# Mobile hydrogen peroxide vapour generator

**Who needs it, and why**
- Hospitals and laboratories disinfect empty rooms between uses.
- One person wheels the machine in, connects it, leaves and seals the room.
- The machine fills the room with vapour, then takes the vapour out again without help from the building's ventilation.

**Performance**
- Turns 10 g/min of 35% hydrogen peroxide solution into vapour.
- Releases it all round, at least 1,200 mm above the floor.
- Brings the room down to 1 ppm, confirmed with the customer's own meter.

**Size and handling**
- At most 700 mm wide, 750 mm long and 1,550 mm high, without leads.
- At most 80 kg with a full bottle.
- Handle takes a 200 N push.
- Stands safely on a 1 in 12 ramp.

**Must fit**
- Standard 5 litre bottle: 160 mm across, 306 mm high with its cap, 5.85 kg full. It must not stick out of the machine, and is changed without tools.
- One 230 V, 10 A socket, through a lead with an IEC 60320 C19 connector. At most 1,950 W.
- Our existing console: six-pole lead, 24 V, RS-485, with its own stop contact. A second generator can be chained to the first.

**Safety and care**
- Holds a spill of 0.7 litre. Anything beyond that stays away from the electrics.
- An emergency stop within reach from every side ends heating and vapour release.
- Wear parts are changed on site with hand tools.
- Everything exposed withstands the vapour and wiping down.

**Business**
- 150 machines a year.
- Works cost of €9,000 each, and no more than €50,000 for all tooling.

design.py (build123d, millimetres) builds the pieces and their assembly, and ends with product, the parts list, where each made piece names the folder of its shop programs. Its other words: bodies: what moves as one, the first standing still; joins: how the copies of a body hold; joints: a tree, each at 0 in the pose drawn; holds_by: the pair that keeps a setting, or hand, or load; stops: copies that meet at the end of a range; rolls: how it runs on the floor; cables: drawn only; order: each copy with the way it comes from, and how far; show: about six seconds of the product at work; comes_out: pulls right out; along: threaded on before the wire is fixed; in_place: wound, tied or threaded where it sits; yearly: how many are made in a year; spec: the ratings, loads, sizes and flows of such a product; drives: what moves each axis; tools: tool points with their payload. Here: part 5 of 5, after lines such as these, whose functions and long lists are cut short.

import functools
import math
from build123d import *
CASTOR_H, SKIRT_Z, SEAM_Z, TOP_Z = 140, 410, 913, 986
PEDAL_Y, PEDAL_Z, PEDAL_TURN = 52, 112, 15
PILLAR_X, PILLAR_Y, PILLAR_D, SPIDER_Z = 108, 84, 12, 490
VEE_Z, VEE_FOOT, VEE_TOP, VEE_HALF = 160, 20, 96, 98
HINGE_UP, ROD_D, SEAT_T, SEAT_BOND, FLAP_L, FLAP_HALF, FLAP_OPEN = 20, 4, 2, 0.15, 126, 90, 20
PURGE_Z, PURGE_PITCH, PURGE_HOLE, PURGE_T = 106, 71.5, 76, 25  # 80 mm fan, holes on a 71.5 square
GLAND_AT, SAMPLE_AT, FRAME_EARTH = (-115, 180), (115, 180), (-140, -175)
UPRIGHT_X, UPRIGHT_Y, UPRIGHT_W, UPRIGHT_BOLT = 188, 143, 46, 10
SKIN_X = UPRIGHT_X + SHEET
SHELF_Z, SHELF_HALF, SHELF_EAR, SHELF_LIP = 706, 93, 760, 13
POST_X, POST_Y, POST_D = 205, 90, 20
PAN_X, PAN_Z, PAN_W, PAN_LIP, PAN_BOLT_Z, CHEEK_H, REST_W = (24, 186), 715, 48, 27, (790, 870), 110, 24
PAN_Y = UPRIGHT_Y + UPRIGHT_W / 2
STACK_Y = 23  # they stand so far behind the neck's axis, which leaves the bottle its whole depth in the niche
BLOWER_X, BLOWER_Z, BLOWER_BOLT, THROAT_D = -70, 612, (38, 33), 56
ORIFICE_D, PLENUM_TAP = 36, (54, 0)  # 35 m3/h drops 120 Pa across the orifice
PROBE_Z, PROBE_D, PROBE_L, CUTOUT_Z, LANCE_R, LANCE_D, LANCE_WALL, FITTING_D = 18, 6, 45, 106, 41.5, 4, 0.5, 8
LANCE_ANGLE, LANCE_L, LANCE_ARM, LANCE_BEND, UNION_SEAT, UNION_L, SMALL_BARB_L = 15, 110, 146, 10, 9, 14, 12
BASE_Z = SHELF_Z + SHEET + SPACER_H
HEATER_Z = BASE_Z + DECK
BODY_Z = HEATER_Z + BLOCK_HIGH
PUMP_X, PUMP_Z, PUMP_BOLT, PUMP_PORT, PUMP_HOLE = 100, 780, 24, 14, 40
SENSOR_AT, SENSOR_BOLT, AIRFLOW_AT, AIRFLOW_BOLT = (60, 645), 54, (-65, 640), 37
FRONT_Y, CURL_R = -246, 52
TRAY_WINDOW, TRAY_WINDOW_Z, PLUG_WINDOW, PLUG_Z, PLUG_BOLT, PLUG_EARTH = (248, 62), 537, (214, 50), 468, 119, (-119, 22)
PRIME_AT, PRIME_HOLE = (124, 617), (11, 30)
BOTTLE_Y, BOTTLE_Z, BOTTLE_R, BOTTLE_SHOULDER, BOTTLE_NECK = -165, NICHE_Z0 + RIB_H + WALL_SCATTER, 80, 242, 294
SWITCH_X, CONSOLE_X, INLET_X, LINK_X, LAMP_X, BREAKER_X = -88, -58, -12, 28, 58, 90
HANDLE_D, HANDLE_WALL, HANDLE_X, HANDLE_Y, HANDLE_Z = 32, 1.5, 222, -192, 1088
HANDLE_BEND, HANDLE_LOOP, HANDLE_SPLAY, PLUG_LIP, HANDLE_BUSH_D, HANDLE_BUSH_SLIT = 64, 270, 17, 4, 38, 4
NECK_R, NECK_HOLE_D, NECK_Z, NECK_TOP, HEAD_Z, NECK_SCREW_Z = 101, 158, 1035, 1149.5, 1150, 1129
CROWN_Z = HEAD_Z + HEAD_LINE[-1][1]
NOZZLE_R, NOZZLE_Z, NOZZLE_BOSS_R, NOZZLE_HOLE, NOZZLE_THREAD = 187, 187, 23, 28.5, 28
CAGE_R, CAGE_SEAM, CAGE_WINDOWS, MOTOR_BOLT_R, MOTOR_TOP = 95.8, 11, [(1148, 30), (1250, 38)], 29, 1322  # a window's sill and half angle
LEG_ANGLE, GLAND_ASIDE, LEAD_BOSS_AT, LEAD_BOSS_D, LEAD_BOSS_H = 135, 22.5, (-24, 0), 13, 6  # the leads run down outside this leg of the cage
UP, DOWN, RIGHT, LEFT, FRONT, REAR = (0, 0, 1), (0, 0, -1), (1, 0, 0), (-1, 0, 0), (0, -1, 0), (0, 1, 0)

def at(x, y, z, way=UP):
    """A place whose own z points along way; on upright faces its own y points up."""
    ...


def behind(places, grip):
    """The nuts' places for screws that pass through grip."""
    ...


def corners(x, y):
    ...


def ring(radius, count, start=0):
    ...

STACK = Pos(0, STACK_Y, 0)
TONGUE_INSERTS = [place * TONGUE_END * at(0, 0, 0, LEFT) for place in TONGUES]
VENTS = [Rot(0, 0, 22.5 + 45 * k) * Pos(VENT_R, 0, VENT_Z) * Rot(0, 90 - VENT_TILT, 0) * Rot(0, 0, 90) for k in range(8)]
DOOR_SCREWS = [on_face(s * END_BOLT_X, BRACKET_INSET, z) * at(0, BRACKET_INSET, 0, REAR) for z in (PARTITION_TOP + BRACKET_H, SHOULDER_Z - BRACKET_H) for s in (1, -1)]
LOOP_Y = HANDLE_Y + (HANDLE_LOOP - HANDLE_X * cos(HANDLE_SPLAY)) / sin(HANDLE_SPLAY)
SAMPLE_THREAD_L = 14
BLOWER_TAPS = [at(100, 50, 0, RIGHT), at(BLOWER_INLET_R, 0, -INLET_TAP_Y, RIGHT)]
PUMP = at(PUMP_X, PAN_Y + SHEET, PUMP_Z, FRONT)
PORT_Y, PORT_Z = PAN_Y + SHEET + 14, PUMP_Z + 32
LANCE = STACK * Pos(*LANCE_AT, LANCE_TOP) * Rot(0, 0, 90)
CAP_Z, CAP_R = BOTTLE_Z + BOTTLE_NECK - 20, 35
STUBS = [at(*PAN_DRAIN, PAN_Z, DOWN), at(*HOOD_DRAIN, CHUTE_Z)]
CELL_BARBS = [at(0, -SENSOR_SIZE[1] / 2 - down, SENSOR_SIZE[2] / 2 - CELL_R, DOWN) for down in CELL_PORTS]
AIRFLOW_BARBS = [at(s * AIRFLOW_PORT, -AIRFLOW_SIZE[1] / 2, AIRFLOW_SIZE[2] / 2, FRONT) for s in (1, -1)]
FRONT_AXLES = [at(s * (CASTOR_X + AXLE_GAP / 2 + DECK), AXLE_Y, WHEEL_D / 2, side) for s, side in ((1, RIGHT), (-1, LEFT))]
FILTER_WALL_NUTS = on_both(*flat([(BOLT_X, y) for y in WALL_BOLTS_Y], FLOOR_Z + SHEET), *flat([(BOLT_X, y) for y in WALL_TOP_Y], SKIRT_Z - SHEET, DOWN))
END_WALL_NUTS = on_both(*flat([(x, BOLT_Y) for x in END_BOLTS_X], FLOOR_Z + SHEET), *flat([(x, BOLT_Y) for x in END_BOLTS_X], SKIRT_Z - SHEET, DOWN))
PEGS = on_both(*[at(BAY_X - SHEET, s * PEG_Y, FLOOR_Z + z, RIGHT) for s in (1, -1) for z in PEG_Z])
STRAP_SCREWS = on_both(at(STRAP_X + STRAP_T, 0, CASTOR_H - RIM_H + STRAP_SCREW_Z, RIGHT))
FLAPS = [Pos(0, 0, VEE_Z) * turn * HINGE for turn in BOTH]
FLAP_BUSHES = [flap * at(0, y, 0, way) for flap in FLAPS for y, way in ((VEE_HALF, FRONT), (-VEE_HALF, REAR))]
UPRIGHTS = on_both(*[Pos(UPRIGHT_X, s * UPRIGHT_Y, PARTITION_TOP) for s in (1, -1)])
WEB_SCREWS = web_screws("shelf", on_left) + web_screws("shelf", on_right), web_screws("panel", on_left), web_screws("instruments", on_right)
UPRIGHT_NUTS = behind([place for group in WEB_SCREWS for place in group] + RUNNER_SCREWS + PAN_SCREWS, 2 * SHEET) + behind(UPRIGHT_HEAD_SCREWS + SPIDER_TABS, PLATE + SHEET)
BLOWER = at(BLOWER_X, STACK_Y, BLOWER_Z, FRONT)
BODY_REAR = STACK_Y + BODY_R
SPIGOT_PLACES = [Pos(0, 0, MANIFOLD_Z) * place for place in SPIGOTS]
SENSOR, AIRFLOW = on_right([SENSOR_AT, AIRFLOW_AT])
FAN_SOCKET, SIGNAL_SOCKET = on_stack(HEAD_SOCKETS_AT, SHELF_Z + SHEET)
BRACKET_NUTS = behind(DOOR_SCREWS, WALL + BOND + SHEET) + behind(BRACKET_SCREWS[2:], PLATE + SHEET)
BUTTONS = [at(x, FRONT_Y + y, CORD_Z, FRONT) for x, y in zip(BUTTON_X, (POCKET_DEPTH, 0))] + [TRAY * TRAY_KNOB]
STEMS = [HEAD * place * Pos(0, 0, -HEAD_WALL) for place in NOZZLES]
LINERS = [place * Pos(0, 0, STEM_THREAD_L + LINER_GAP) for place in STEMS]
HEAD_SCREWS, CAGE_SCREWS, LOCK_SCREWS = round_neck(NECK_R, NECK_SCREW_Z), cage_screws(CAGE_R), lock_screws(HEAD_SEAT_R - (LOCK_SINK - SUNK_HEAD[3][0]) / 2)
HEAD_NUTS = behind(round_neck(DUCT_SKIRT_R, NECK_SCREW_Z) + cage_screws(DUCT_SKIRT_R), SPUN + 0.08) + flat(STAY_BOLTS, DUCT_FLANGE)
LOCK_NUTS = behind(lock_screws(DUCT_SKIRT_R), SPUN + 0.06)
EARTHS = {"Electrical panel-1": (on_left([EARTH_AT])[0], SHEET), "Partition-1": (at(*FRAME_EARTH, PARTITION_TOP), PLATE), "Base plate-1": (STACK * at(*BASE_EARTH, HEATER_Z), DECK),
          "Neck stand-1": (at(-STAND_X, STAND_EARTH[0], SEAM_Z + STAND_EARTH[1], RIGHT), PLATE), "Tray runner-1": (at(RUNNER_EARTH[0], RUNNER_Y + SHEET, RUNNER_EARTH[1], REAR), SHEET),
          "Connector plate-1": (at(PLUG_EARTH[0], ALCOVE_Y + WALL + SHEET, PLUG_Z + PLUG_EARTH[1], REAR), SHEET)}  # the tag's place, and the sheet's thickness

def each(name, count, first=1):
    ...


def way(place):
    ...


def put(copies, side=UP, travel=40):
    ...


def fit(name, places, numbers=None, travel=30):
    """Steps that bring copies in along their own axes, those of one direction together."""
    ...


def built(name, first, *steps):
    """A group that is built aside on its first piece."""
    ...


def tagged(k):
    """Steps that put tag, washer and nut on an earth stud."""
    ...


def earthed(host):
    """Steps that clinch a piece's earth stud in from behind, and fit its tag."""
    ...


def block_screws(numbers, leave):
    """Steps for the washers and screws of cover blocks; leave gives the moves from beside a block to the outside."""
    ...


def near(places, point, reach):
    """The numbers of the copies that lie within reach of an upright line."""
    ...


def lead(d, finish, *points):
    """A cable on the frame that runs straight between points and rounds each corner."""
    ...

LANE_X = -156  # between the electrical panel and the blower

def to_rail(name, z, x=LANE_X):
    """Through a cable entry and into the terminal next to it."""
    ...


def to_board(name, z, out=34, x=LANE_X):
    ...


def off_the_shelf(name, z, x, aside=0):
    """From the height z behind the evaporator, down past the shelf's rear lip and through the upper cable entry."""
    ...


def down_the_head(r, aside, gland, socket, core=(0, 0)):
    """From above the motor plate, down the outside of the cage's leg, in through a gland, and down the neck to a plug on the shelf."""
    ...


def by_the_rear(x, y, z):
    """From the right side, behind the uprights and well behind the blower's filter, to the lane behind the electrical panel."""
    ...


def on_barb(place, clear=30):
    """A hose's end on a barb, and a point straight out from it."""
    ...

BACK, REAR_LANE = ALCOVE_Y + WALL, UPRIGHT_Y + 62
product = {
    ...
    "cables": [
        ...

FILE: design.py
        # Heaters and probe
        lead(4, "white rubber", (-6, BODY_REAR + 34, HEATER_Z + 28), (-6, BODY_REAR + 65, HEATER_Z + 28), (-60, BODY_REAR + 60, 800), *off_the_shelf("air heater", 800, -168, 16)),
        lead(4, "blue rubber", (6, BODY_REAR + 34, HEATER_Z + 28), (6, BODY_REAR + 65, HEATER_Z + 28), (6, BODY_REAR + 65, BODY_Z + 54), (6, BODY_REAR + 34, BODY_Z + 54)),
        lead(4, "white rubber", (-6, BODY_REAR + 34, BODY_Z + 66), (-6, BODY_REAR + 60, BODY_Z + 66), (4, BODY_REAR + 60, BODY_Z + CUTOUT_Z), (4, BODY_REAR + 24, BODY_Z + CUTOUT_Z)),
        lead(4, "white rubber", (-4, BODY_REAR + 24, BODY_Z + CUTOUT_Z), (-4, BODY_REAR + 53, BODY_Z + CUTOUT_Z), (-66, BODY_REAR + 47, 788), *off_the_shelf("evaporator heater", 788, -162, 6)),
        lead(4, "blue rubber", (6, BODY_REAR + 34, BODY_Z + 62), (6, BODY_REAR + 80, BODY_Z + 62), (-55, BODY_REAR + 70, 745), *off_the_shelf("neutral", 745, -151)),
        lead(3, "black rubber", (0, BODY_REAR + 36, BODY_Z + PROBE_Z), (0, BODY_REAR + 95, BODY_Z + PROBE_Z), (LANE_X + 14, 188, 700), (LANE_X + 14, 150, 592), (LANE_X - 10, 100, 592),
             *to_board("probe", 592, 34, LANE_X - 10)),
        # Head: over the motor plate, tied outside the cage's leg and gripped in glands, to its plugs; and on from their sockets
        lead(6, "grey rubber", *[(LEAD_BOSS_AT[0] - 1, -2, z) for z in (MOTOR_TOP + LEAD_BOSS_H, CROWN_Z - 24)], *down_the_head(CAGE_R + 3.2, 2.4, 0, FAN_SOCKET)),
        lead(3, "black rubber", *[(LEAD_BOSS_AT[0] + 1.5, 3, z) for z in (MOTOR_TOP + LEAD_BOSS_H, CROWN_Z - 34)], *down_the_head(CAGE_R + 1.7, -2.6, 1, SIGNAL_SOCKET, (0, 1.4))),
        *[lead(2, "red rubber", (*ring(9.5, 1, LEG_ANGLE - 20 + 20 * s)[0], CROWN_Z - 26), *down_the_head(CAGE_R + 4.8, s * 1.1 - 3, 1, SIGNAL_SOCKET, (-1.1 * s, -1.3))) for s in (1, -1)],
        lead(6, "grey rubber", (FAN_SOCKET * Pos(0, 0, -24)).position, (FAN_SOCKET * Pos(0, 0, -48)).position, *to_rail("head fan power", 655, LANE_X + 8)),
        *[lead(d, finish, (SIGNAL_SOCKET * Pos(0, y, -24)).position, (SIGNAL_SOCKET * Pos(0, y, -46)).position, *to_board(name, 640))
          for name, d, finish, y in (("head fan", 3, "black rubber", -2), ("stop", 4, "red rubber", 2))],
        # Pump, instruments and fans
        lead(4, "black rubber", (PUMP * Pos(18.5, 0, 58)).position, (150, PAN_Y - 56, PUMP_Z), (150, UPRIGHT_Y, PAN_Z + 20), (150, UPRIGHT_Y, 620), *by_the_rear(150, REAR_LANE, 584), (LANE_X - 10, 95, 584), *to_board("pump", 584, 34, LANE_X - 10)),
        lead(4, "black rubber", (SKIN_X + 30, SENSOR_AT[0] + 46, SENSOR_AT[1] - 25), *by_the_rear(SKIN_X + 30, REAR_LANE, 600), (LANE_X - 10, 95, 600), *to_board("sensors", 600, 34, LANE_X - 10)),
        lead(3, "black rubber", (SKIN_X + 20, AIRFLOW_AT[0] + 29, AIRFLOW_AT[1] - 15), (SKIN_X + 20, SENSOR_AT[0] - 46, AIRFLOW_AT[1] - 15)),
        lead(5, "black rubber", (BLOWER_X - 40, STACK_Y - 48, BLOWER_Z), (LANE_X, STACK_Y - 48, BLOWER_Z), *to_board("blower", BLOWER_Z, 46)),
        lead(6, "grey rubber", (-74, -12, SPIDER_Z - 20), (-110, -20, SPIDER_Z - 20), *to_rail("aeration fan power", SPIDER_Z - 10, LANE_X + 8)),
        lead(3, "black rubber", (-73, 17, SPIDER_Z - 20), (LANE_X, 50, SPIDER_Z - 20), (LANE_X, 55, 515), *to_board("aeration fan", 515, 46)),
        lead(4, "black rubber", (-40, VEE_HALF + 15, VEE_Z + PURGE_Z), (-80, VEE_HALF + 15, VEE_Z + PURGE_Z), (*GLAND_AT, 310), (*GLAND_AT, 525), *to_board("purge fan", 525, 46, LANE_X + 4)),
        # Front
        lead(4, "black rubber", (CONSOLE_X, BACK + 24, PLUG_Z - 2), (CONSOLE_X, -178, 446), (LANE_X + 4, -112, 446), *to_board("console", 446, 26)),
        lead(3, "black rubber", (LINK_X, BACK + 24, PLUG_Z), (LINK_X, BACK + 46, PLUG_Z + 14), (CONSOLE_X, BACK + 46, PLUG_Z + 14), (CONSOLE_X, BACK + 24, PLUG_Z + 3)),
        lead(3, "black rubber", (LAMP_X, BACK + 30, PLUG_Z - 2), (LAMP_X, -178, 438), (LANE_X + 4, -114, 438), *to_board("front", 438, 26)),
        lead(3, "black rubber", (PRIME_AT[0] + 2.75, FRONT_Y + 27, PRIME_AT[1]), (PRIME_AT[0] + 2.75, -200, PRIME_AT[1]), (145, -190, 560), (145, -168, 486), (LAMP_X, -168, 486), (LAMP_X, BACK + 30, PLUG_Z + 3)),
        lead(6, "clear", *on_barb(BLOWER * BLOWER_TAPS[0]), (130, -30, 569), *on_barb(AIRFLOW * AIRFLOW_BARBS[0])[::-1]),
        lead(6, "clear", *on_barb(STACK * at(*PLENUM_TAP, BASE_Z - 5, DOWN), 24), (130, -30, 670), (145, -75, 569), *on_barb(AIRFLOW * AIRFLOW_BARBS[1])[::-1]),
        lead(6, "white plastic", on_barb(at(*SAMPLE_AT, CASTOR_H + SAMPLE_THREAD_L))[0], (*SAMPLE_AT, 530), *on_barb(SENSOR * CELL_BARBS[1], 55)[::-1]),
        lead(6, "white plastic", *on_barb(SENSOR * CELL_BARBS[0], 55), *on_barb(BLOWER * BLOWER_TAPS[1], 80)[::-1]),
        lead(3, "#8c1c28 rubber", (-CAP_R + 2, BOTTLE_Y - 12, CAP_Z + 8), (-46, BOTTLE_Y - 30, CAP_Z + 2), (-32, BOTTLE_Y - 72, CAP_Z - 24), (48, BOTTLE_Y - 62, CAP_Z - 22), (CAP_R + 14, BOTTLE_Y - 4, CAP_Z + 2), (CAP_R, BOTTLE_Y, CAP_Z + 8)),
    ],
    "order": [
        {"put": ["Chassis plate-1"]},
        put(each("Chassis rim", 2), DOWN),
        put(each("Wheel leg", 4), DOWN),
        *fit("Rim nut", behind(STRAP_SCREWS, 0)),
        *[built(f"filter wall {k + 1}", f"Filter wall-{k + 1}", *fit("Filter wall nut", FILTER_WALL_NUTS, range(10 * k + 1, 10 * k + 11)), *fit("Filter peg", behind(PEGS, 0), range(4 * k + 1, 4 * k + 5))) for k in (0, 1)],
        *[built(f"end wall {k + 1}", f"End wall-{k + 1}", *fit("End wall nut", END_WALL_NUTS, range(6 * k + 1, 6 * k + 7))) for k in (0, 1)],
        *[put(f"@{wall} {k}", UP, 280) for wall in ("filter wall", "end wall") for k in (1, 2)],
        put(each("Wall screw", 14), DOWN),
        *[put([f"Castor stem-{k}", f"Castor fork-{k}", f"Castor wheel-{k}", f"Castor pedal-{k}"], DOWN, 60) for k in (1, 2)],
        put(each("Castor washer", 2)),
        put(each("Castor nut", 2)),
        put(each("Front wheel", 2), DOWN, 110),
        *fit("Front axle", FRONT_AXLES, travel=70),
        *fit("Axle nut", behind(FRONT_AXLES, 0)),
        put("Sample inlet-1", DOWN),
        put("Sample nut-1"),
        put("Chassis grommet-1"),

        built("partition", "Partition-1", put(each("Partition nut", 6), DOWN), *earthed("Partition-1"), put(each("Gland", 2)), put(each("Gland nut", 2), DOWN), put("Partition grommet-1")),
        put("@partition"),
        put(each("Partition screw", 4)),
        built("flap housing", "Flap housing-1", put("Housing front-1", FRONT), put("Housing rear-1", REAR), put(each("Purge nut", 4), FRONT, 12), put(each("Flap stop", 2), FRONT),
              *fit("Flap bush", FLAP_BUSHES, travel=15),
              *[step for k, place in enumerate(FLAPS, 1) for step in (
                  {"put": [f"Flap seat-{k}"], "path": [[-12 * v for v in way(place * Rot(0, 90, 0))], [190 * v for v in way(place)]]}, put(f"Flap-{k}", way(place), 190), put(f"Flap rod-{k}", FRONT, 215))],
              put(["Purge fan-1", "Purge rotor-1"], REAR), put(each("Purge screw", 4), REAR)),
        built("aeration fan", "Fan spider-1", put(["Aeration motor-1", "Aeration impeller-1"], DOWN), put(each("Aeration screw", 4))),
        built("well", "Well-1", put("Inlet ring-1", UP, 110), put(each("Fan pillar", 4), UP, 110), put("@flap housing", DOWN), put(each("Pillar screw", 4), DOWN),
              put("@aeration fan", UP, 150), put(each("Pillar screw", 4, 5))),
        put("@well", UP, 280),
        put(each("Well screw", 6)),
        *[built(f"upright {k}", f"Upright-{k}", *fit("Upright nut", UPRIGHT_NUTS, near(UPRIGHT_NUTS, tuple(post.position)[:2], 40), 12)) for k, post in enumerate(UPRIGHTS, 1)],
        put([f"@upright {k}" for k in range(1, 5)], UP, 100),
        *[{"put": each("Foot screw", 4, first), "path": [[0, 0, 25], [-40 * s, 0, 0], [0, 0, 500]]} for first, s in ((1, 1), (5, -1))],
        {"put": each("Spider screw", 2), "path": [[0, -30, 0], [0, 0, 420]]},
        built("hood", "Tray hood-1", put("Drain stub-2")),
        built("runner", "Tray runner-1", put("Overflow pipe-1", DOWN), {"put": each("Tray rail", 2), "path": [[0, 0, 15], [0, -130, 0]]}, {"put": ["@hood"], "path": [[0, 0, 12], [0, -130, 0]]},
              *earthed("Tray runner-1"), put(each("Tray pad", 2), FRONT, 50)),
        put("@runner", UP, 800),
        put(each("Runner screw", 4), REAR),
        built("evaporator lid", "Evaporator lid-1", put("Dip pipe-1", UP, 130), put("Nipple seal-1", UP, 20), put("Lance fitting-1")),
        built("evaporator", "Base plate-1", *earthed("Base plate-1"), put("Plenum tap-1", DOWN), put("O-ring-1"), put("Heater block-1"), put("Air heater-1", UP, 70), put("Band screw-1", RIGHT), *tagged(len(EARTHS) + 1),
              put("O-ring-2"), put("Evaporator body-1"), put(each("Tie washer", 4), DOWN), put(each("Tie screw", 4), DOWN, 90), put("Evaporator heater-1", UP, 130), put("Band screw-2", RIGHT), *tagged(len(EARTHS) + 2),
              put("Probe-1", REAR, 60), put("Cut-out-1", REAR), put("O-ring-3"), put("@evaporator lid", UP, 120), put(each("Lid screw", 4))),
        *[built(f"{name.lower()} lagging {k}", f"{name} lagging-{k}", put(f"{name} jacket-{k}", side, 110)) for name in ("Heater", "Evaporator") for k, side in ((1, RIGHT), (2, LEFT))],
        built("shelf", "Shelf-1", put(each("Shelf nut", 4), DOWN), put(each("Blower nut", 4)), put(["Fan socket-1", "Signal socket-1"]), put(each("Barrel nut", 2, 5), DOWN),
              put("Throat seal-1"), put(each("Spacer", 4)), put("@evaporator", UP, 60), put(each("Base screw", 4)),
              *[{"put": [f"@heater lagging {k}"], "path": [[3 * s, 0, 0], [0, 0, 240]]} for k, s in ((1, 1), (2, -1))],
              put("@evaporator lagging 1", RIGHT, 200), put("@evaporator lagging 2", LEFT, 200), {"put": ["Heater clip-1", *each("Evaporator clip", 2)], "in_place": "opened"},
              put(each("Spacer", 4, 5)), put(each("Jacket lid", 2)), put(each("Jacket screw", 4))),
        put("@shelf", UP, 420),
        *fit("Shelf screw", WEB_SCREWS[0]),
        built("blower", ["Blower-1", "Blower wheel-1"], put("Blower gasket-1")),
        {"put": ["@blower"], "path": [[0, 0, -SHELF_LIP - 0.5], [30, 0, 0], [0, 400, 0]]},
        put(each("Blower screw", 4), DOWN, 25),
        put("Inlet filter-1", REAR, 80),
        built("electrical panel", "Electrical panel-1", put(each("Panel nut", 4), RIGHT), put(each("Board standoff", 4) + each("Box standoff", 6), RIGHT), *earthed("Electrical panel-1"),
              put(each("Cable entry", 3), LEFT), put("DIN rail-1", LEFT), put("Mains filter-1", LEFT),
              put(each("Rail screw", 4), LEFT), put(["Power supply-1", "Heater relay-1", "Heater relay-2", "Contactor-1", "Terminal block-1"], LEFT),
              put("Control board-1", LEFT), put(each("Board screw", 4), LEFT)),
        put("@electrical panel", LEFT, 100),
        put(each("Panel screw", 4), LEFT),
        built("electrics cover", "Electrics cover-1", put("Box gasket-1", RIGHT)),
        put("@electrics cover", LEFT, 100),
        put(each("Box screw", 6), LEFT, 100),
        built("instruments", "Instrument plate-1", put(each("Instrument nut", 4), LEFT), put(["Vapour sensor-1", "Airflow switch-1"], RIGHT), put(each("Instrument screw", 4), RIGHT)),
        put("@instruments", RIGHT, 100),
        put(each("Instrument plate screw", 4), RIGHT),
        built("pump", "Pump pan-1", put("Pan cheek-1", RIGHT), put("Pan cheek-2", LEFT), put("Drain stub-1", DOWN), put("Pan grommet-1", FRONT),
              put(["Pump-1", "Pump rotor-1"], REAR, 130), put(each("Pump screw", 4), FRONT, 80)),
        put("@pump", REAR, 160),
        put(each("Pan screw", 2), REAR, 80),
        put("Drip lance-1", UP, 130),
        put("Lance union-1", REAR, 80),
        *fit("Drain clip", STUBS, travel=25),
        {"put": ["Drain hose-1"], "in_place": "threaded"},
        *[built(f"shoulder {k}", f"Shoulder plate-{k}", put(each("Shoulder nut", 2, 2 * k - 1), DOWN), put([f"Block nut-{k}", f"Block nut-{k + 2}"])) for k in (1, 2)],
        put(["@shoulder 1", "@shoulder 2"], UP, 110),
        put(each("Shoulder screw", 8)),
        {"put": ["Delivery tube-1"], "in_place": "threaded"},
        {"put": each("Tube clip", 2, 3), "in_place": "opened"},
        built("neck stand", "Neck stand-1", put(each("Stand nut", 8), DOWN), *earthed("Neck stand-1")),
        put("@neck stand", UP, 110),
        put(each("Stand screw", 4)),
        put("Neck-1"),
        put(each("Neck screw", 8)),
        built("connectors", "Connector plate-1", put(each("Connector nut", 2) + each("Inlet nut", 2), REAR), *earthed("Connector plate-1"),
              put(["Main switch-1", "Mains inlet-1", "Data socket-1", "Data socket-2", "Alarm lamp-1", "Breaker-1"], FRONT, 50),
              put(each("Barrel nut", 4), REAR, 50), put(each("Inlet screw", 2), FRONT)),
        built("front panel", "Front panel-1", put(each("Cover block", 4, 5), REAR, 180), put("Drain chute-1", REAR, 180), put("Sill tape-1", FRONT), put("Niche sill-1", FRONT), put("@connectors", REAR, 180),
              put(each("Connector screw", 2), FRONT), put("Prime switch-1", FRONT), put("Tube grommet-1", FRONT, 180), put(each("Button", 2), FRONT, 80), put(each("Button nut", 2), REAR)),
        put("@front panel", FRONT, 200),
        *block_screws(range(5, 9), lambda x: [[math.copysign(160, x), 0, 0]]),
        put(each("Handle bush", 2)),
        *[built(f"door bracket {k}", f"Door bracket-{k}", *fit("Bracket nut", BRACKET_NUTS, [k, k + 2] if k > 2 else [k], 10)) for k in range(1, 5)],
        put([f"@door bracket {k}" for k in range(1, 5)], REAR, 60),
        put(each("Bracket screw", 4)),
        *[built(f"post {k}", f"Cover post-{k}", put(f"Post insert-{k}", DOWN)) for k in range(1, 5)],
        built("top", "Top cover-1", put("Collar-1", DOWN, 180), put([f"@post {k}" for k in range(1, 5)], DOWN, 80)),
        put("@top", UP, 250),
        *[{"put": [f"Post screw-{k}"], "path": [[0, 0, -20], [x / 2, 0, 0]]} for k, (x, _) in enumerate(corners(POST_X, POST_Y), 1)],
        built("handle", "Handle-1", put(each("Handle plug", 2), DOWN)),
        put("@handle", UP, 760),
        put(each("Handle washer", 2), DOWN),
        put(each("Handle screw", 2), DOWN),
        # The head is piped on the bench, through its open vents, and goes on or comes off as one unit: eight screws and two plugs.
        # Its leads are tied to the cage's leg the same way, once the cage has passed the bore; their slack is then drawn down, and the glands are tightened from below.
        built("manifold", "Manifold-1", *fit("Spigot", SPIGOT_PLACES), put("Manifold stay-1"), *fit("Hose clip", SPIGOT_PLACES)),
        built("duct", "Head duct-1", *fit("Head nut", HEAD_NUTS, travel=8), *fit("Lock screw nut", LOCK_NUTS, travel=8), put(each("Gland", 2, 3), DOWN, 60), put(each("Gland nut", 2, 3)),
              put("Stay bar-1", DOWN, 50), put(each("Stay bar screw", 2), DOWN, 50), put("@manifold", DOWN, 50), put("Stay screw-1", UP, 130)),
        built("head fan", "Fan cage-1", put("Motor plate-1"), put(["Head motor-1", "Head impeller-1"], DOWN, 230), put(each("Motor screw", 4)), put("@duct", DOWN, 160), *fit("Cage screw", CAGE_SCREWS)),
        built("head", "Head-1", put(["Stop switch-1", "Stop button-1"], UP, 50), put("Stop nut-1", DOWN, 280),
              *[{"put": [f"Nozzle stem-{k}"], "path": [[-140 * v for v in way(place)], [0, 0, -260]]} for k, place in enumerate(STEMS, 1)],
              put("@head fan", DOWN, 230), *fit("Lock screw", LOCK_SCREWS), {"put": each("Lead tie", 2), "in_place": "tied"},
              {"put": each("Conduit", 4), "in_place": "threaded"}, {"put": each("Conduit sleeve", 4), "in_place": "threaded"},
              *fit("Nozzle liner", LINERS), *fit("Nozzle", STEMS), *fit("Vent insert", VENTS, travel=40)),
        put("@head", UP, 240),
        *fit("Head screw", HEAD_SCREWS),
        *[{"put": [plug], "path": [[0, 0, 20], [0, 250, 0]]} for plug in ("Fan plug-1", "Signal plug-1")],
        {"put": ["Suction tube-1"], "in_place": "threaded"},
        {"put": ["Tube clip-2"], "in_place": "opened"},
        # The pump's tube is changed from the rear door. Each side cover comes off alone, and only with a key: two screws behind that door and two in the niche.
        *[built(f"tongue {k}", f"Cover tongue-{k}", *fit("Cover insert", TONGUE_INSERTS, [k])) for k in range(1, 5)],
        *[built(f"side cover {k}", f"Side cover-{k}", put(each("Cover block", 2, 2 * k - 1), FRONT), put([f"@tongue {2 * k - 1}", f"@tongue {2 * k}"], REAR)) for k in (1, 2)],
        put("@side cover 1", RIGHT, 190),
        put("@side cover 2", LEFT, 190),
        *[{"put": [f"Tongue screw-{k}"], "path": [[30 * v for v in way(place)], [0, -60, 0]]} for k, place in enumerate(TONGUE_INSERTS, 1)],
        *block_screws(range(1, 5), lambda x: [[-x / 2, 0, 0], [0, 60, 0]]),
        put("Rear door-1", REAR, 160),
        *fit("Door screw", DOOR_SCREWS),
        *[step for k, side in ((1, RIGHT), (2, LEFT)) for step in (
            built(f"filter {k}", f"HEPA filter-{k}", put(f"Filter gasket-{2 * k - 1}", [-v for v in side]), put(f"Filter gasket-{2 * k}", side)),
            put(f"@filter {k}", side, 130),
            built(f"carbon bed {k}", f"Bed guard-{k}", put(f"Bed tray-{k}", [-v for v in side], 130), {"put": [f"Carbon charge-{k}"], "in_place": "poured"}, put(f"Filler plug-{k}")),
            put(f"@carbon bed {k}", side, 170),
            {"put": [f"Bed strap-{k}"], "path": [[0, 0, -10], [60 * v for v in side]]})],
        *fit("Strap screw", STRAP_SCREWS),
        built("bottle", "Bottle-1", put("Pickup cap-1", UP, 300)),
        {"put": ["@bottle"], "path": [[0, 0, 3], [0, -200, 0]]},
        put("Tube coupling-1", FRONT),
        {"put": ["Tube clip-1"], "in_place": "opened"},
        {"put": ["Priming bottle-1"], "path": [[0, 0, 1.5], [0, -80, 0]]},
        {"put": ["Bottle cord-1"], "in_place": "tied"},
        built("tray", "Drip tray-1", *fit("Button", BUTTONS, [3]), *fit("Knob seal", behind(BUTTONS[2:], 0)), *fit("Button nut", behind(BUTTONS, 0), [3])),
        put("@tray", FRONT, 170),
        put(["Mains plug-1", "Console plug-1"], FRONT),
    ],
    "show": [
        {"move": {"roll": 400}, "seconds": 1.5},
        {"move": {"brake 1": PEDAL_TURN, "brake 2": PEDAL_TURN}, "seconds": 0.4},
        {"move": {"blower": 2160, "head fan": 1800, "purge fan": 1800, "pump": 720}, "seconds": 2, "steady": True},
        {"move": {"flap 1": FLAP_OPEN, "flap 2": FLAP_OPEN, "aeration fan": 720, "blower": 2880, "head fan": 2520}, "seconds": 0.8, "steady": True},
        {"move": {"aeration fan": 2160, "blower": 4320, "head fan": 3960}, "seconds": 1.3, "steady": True},
        {"move": {"flap 1": 0, "flap 2": 0, "brake 1": 0, "brake 2": 0}, "seconds": 0.5},
        {"move": {f"swivel {k}": 90 for k in (1, 2)}, "seconds": 0.8},
    ],
    "spec": {
        "size": [2 * HANDLE_LOOP + HANDLE_D, None, CROWN_Z + 21],
        "grams": 72000,  # an estimate: 66 kg dry and a full bottle
        "volts": 230,
        "watts": 1950,
        "hot": {"Air heater-1": 130, "Evaporator heater-1": 130},
        "flows": [
            {"of": "hydrogen peroxide", "bar": 0.1, "in": [0, BOTTLE_Y, CAP_Z + 36 - BOTTLE_NECK], "out": [PUMP_X + PUMP_PORT, PORT_Y, PORT_Z + 5], "bore": 2},
            {"of": "hydrogen peroxide", "bar": 0.1, "in": [PUMP_X - PUMP_PORT, PORT_Y, PORT_Z + 5], "out": list((LANCE * Pos(0, 0, 5 - LANCE_L)).position), "bore": 2},
            {"of": "air", "bar": 0.01, "in": [0, STACK_Y, SHELF_Z], "out": [NOZZLE_R + 20, 0, HEAD_Z + NOZZLE_Z], "bore": 5},
        ],
        "loads": [{"on": "Handle-1", "newtons": 200, "way": FRONT, "at": [0, LOOP_Y + HANDLE_LOOP, HANDLE_Z]}],
    },
}
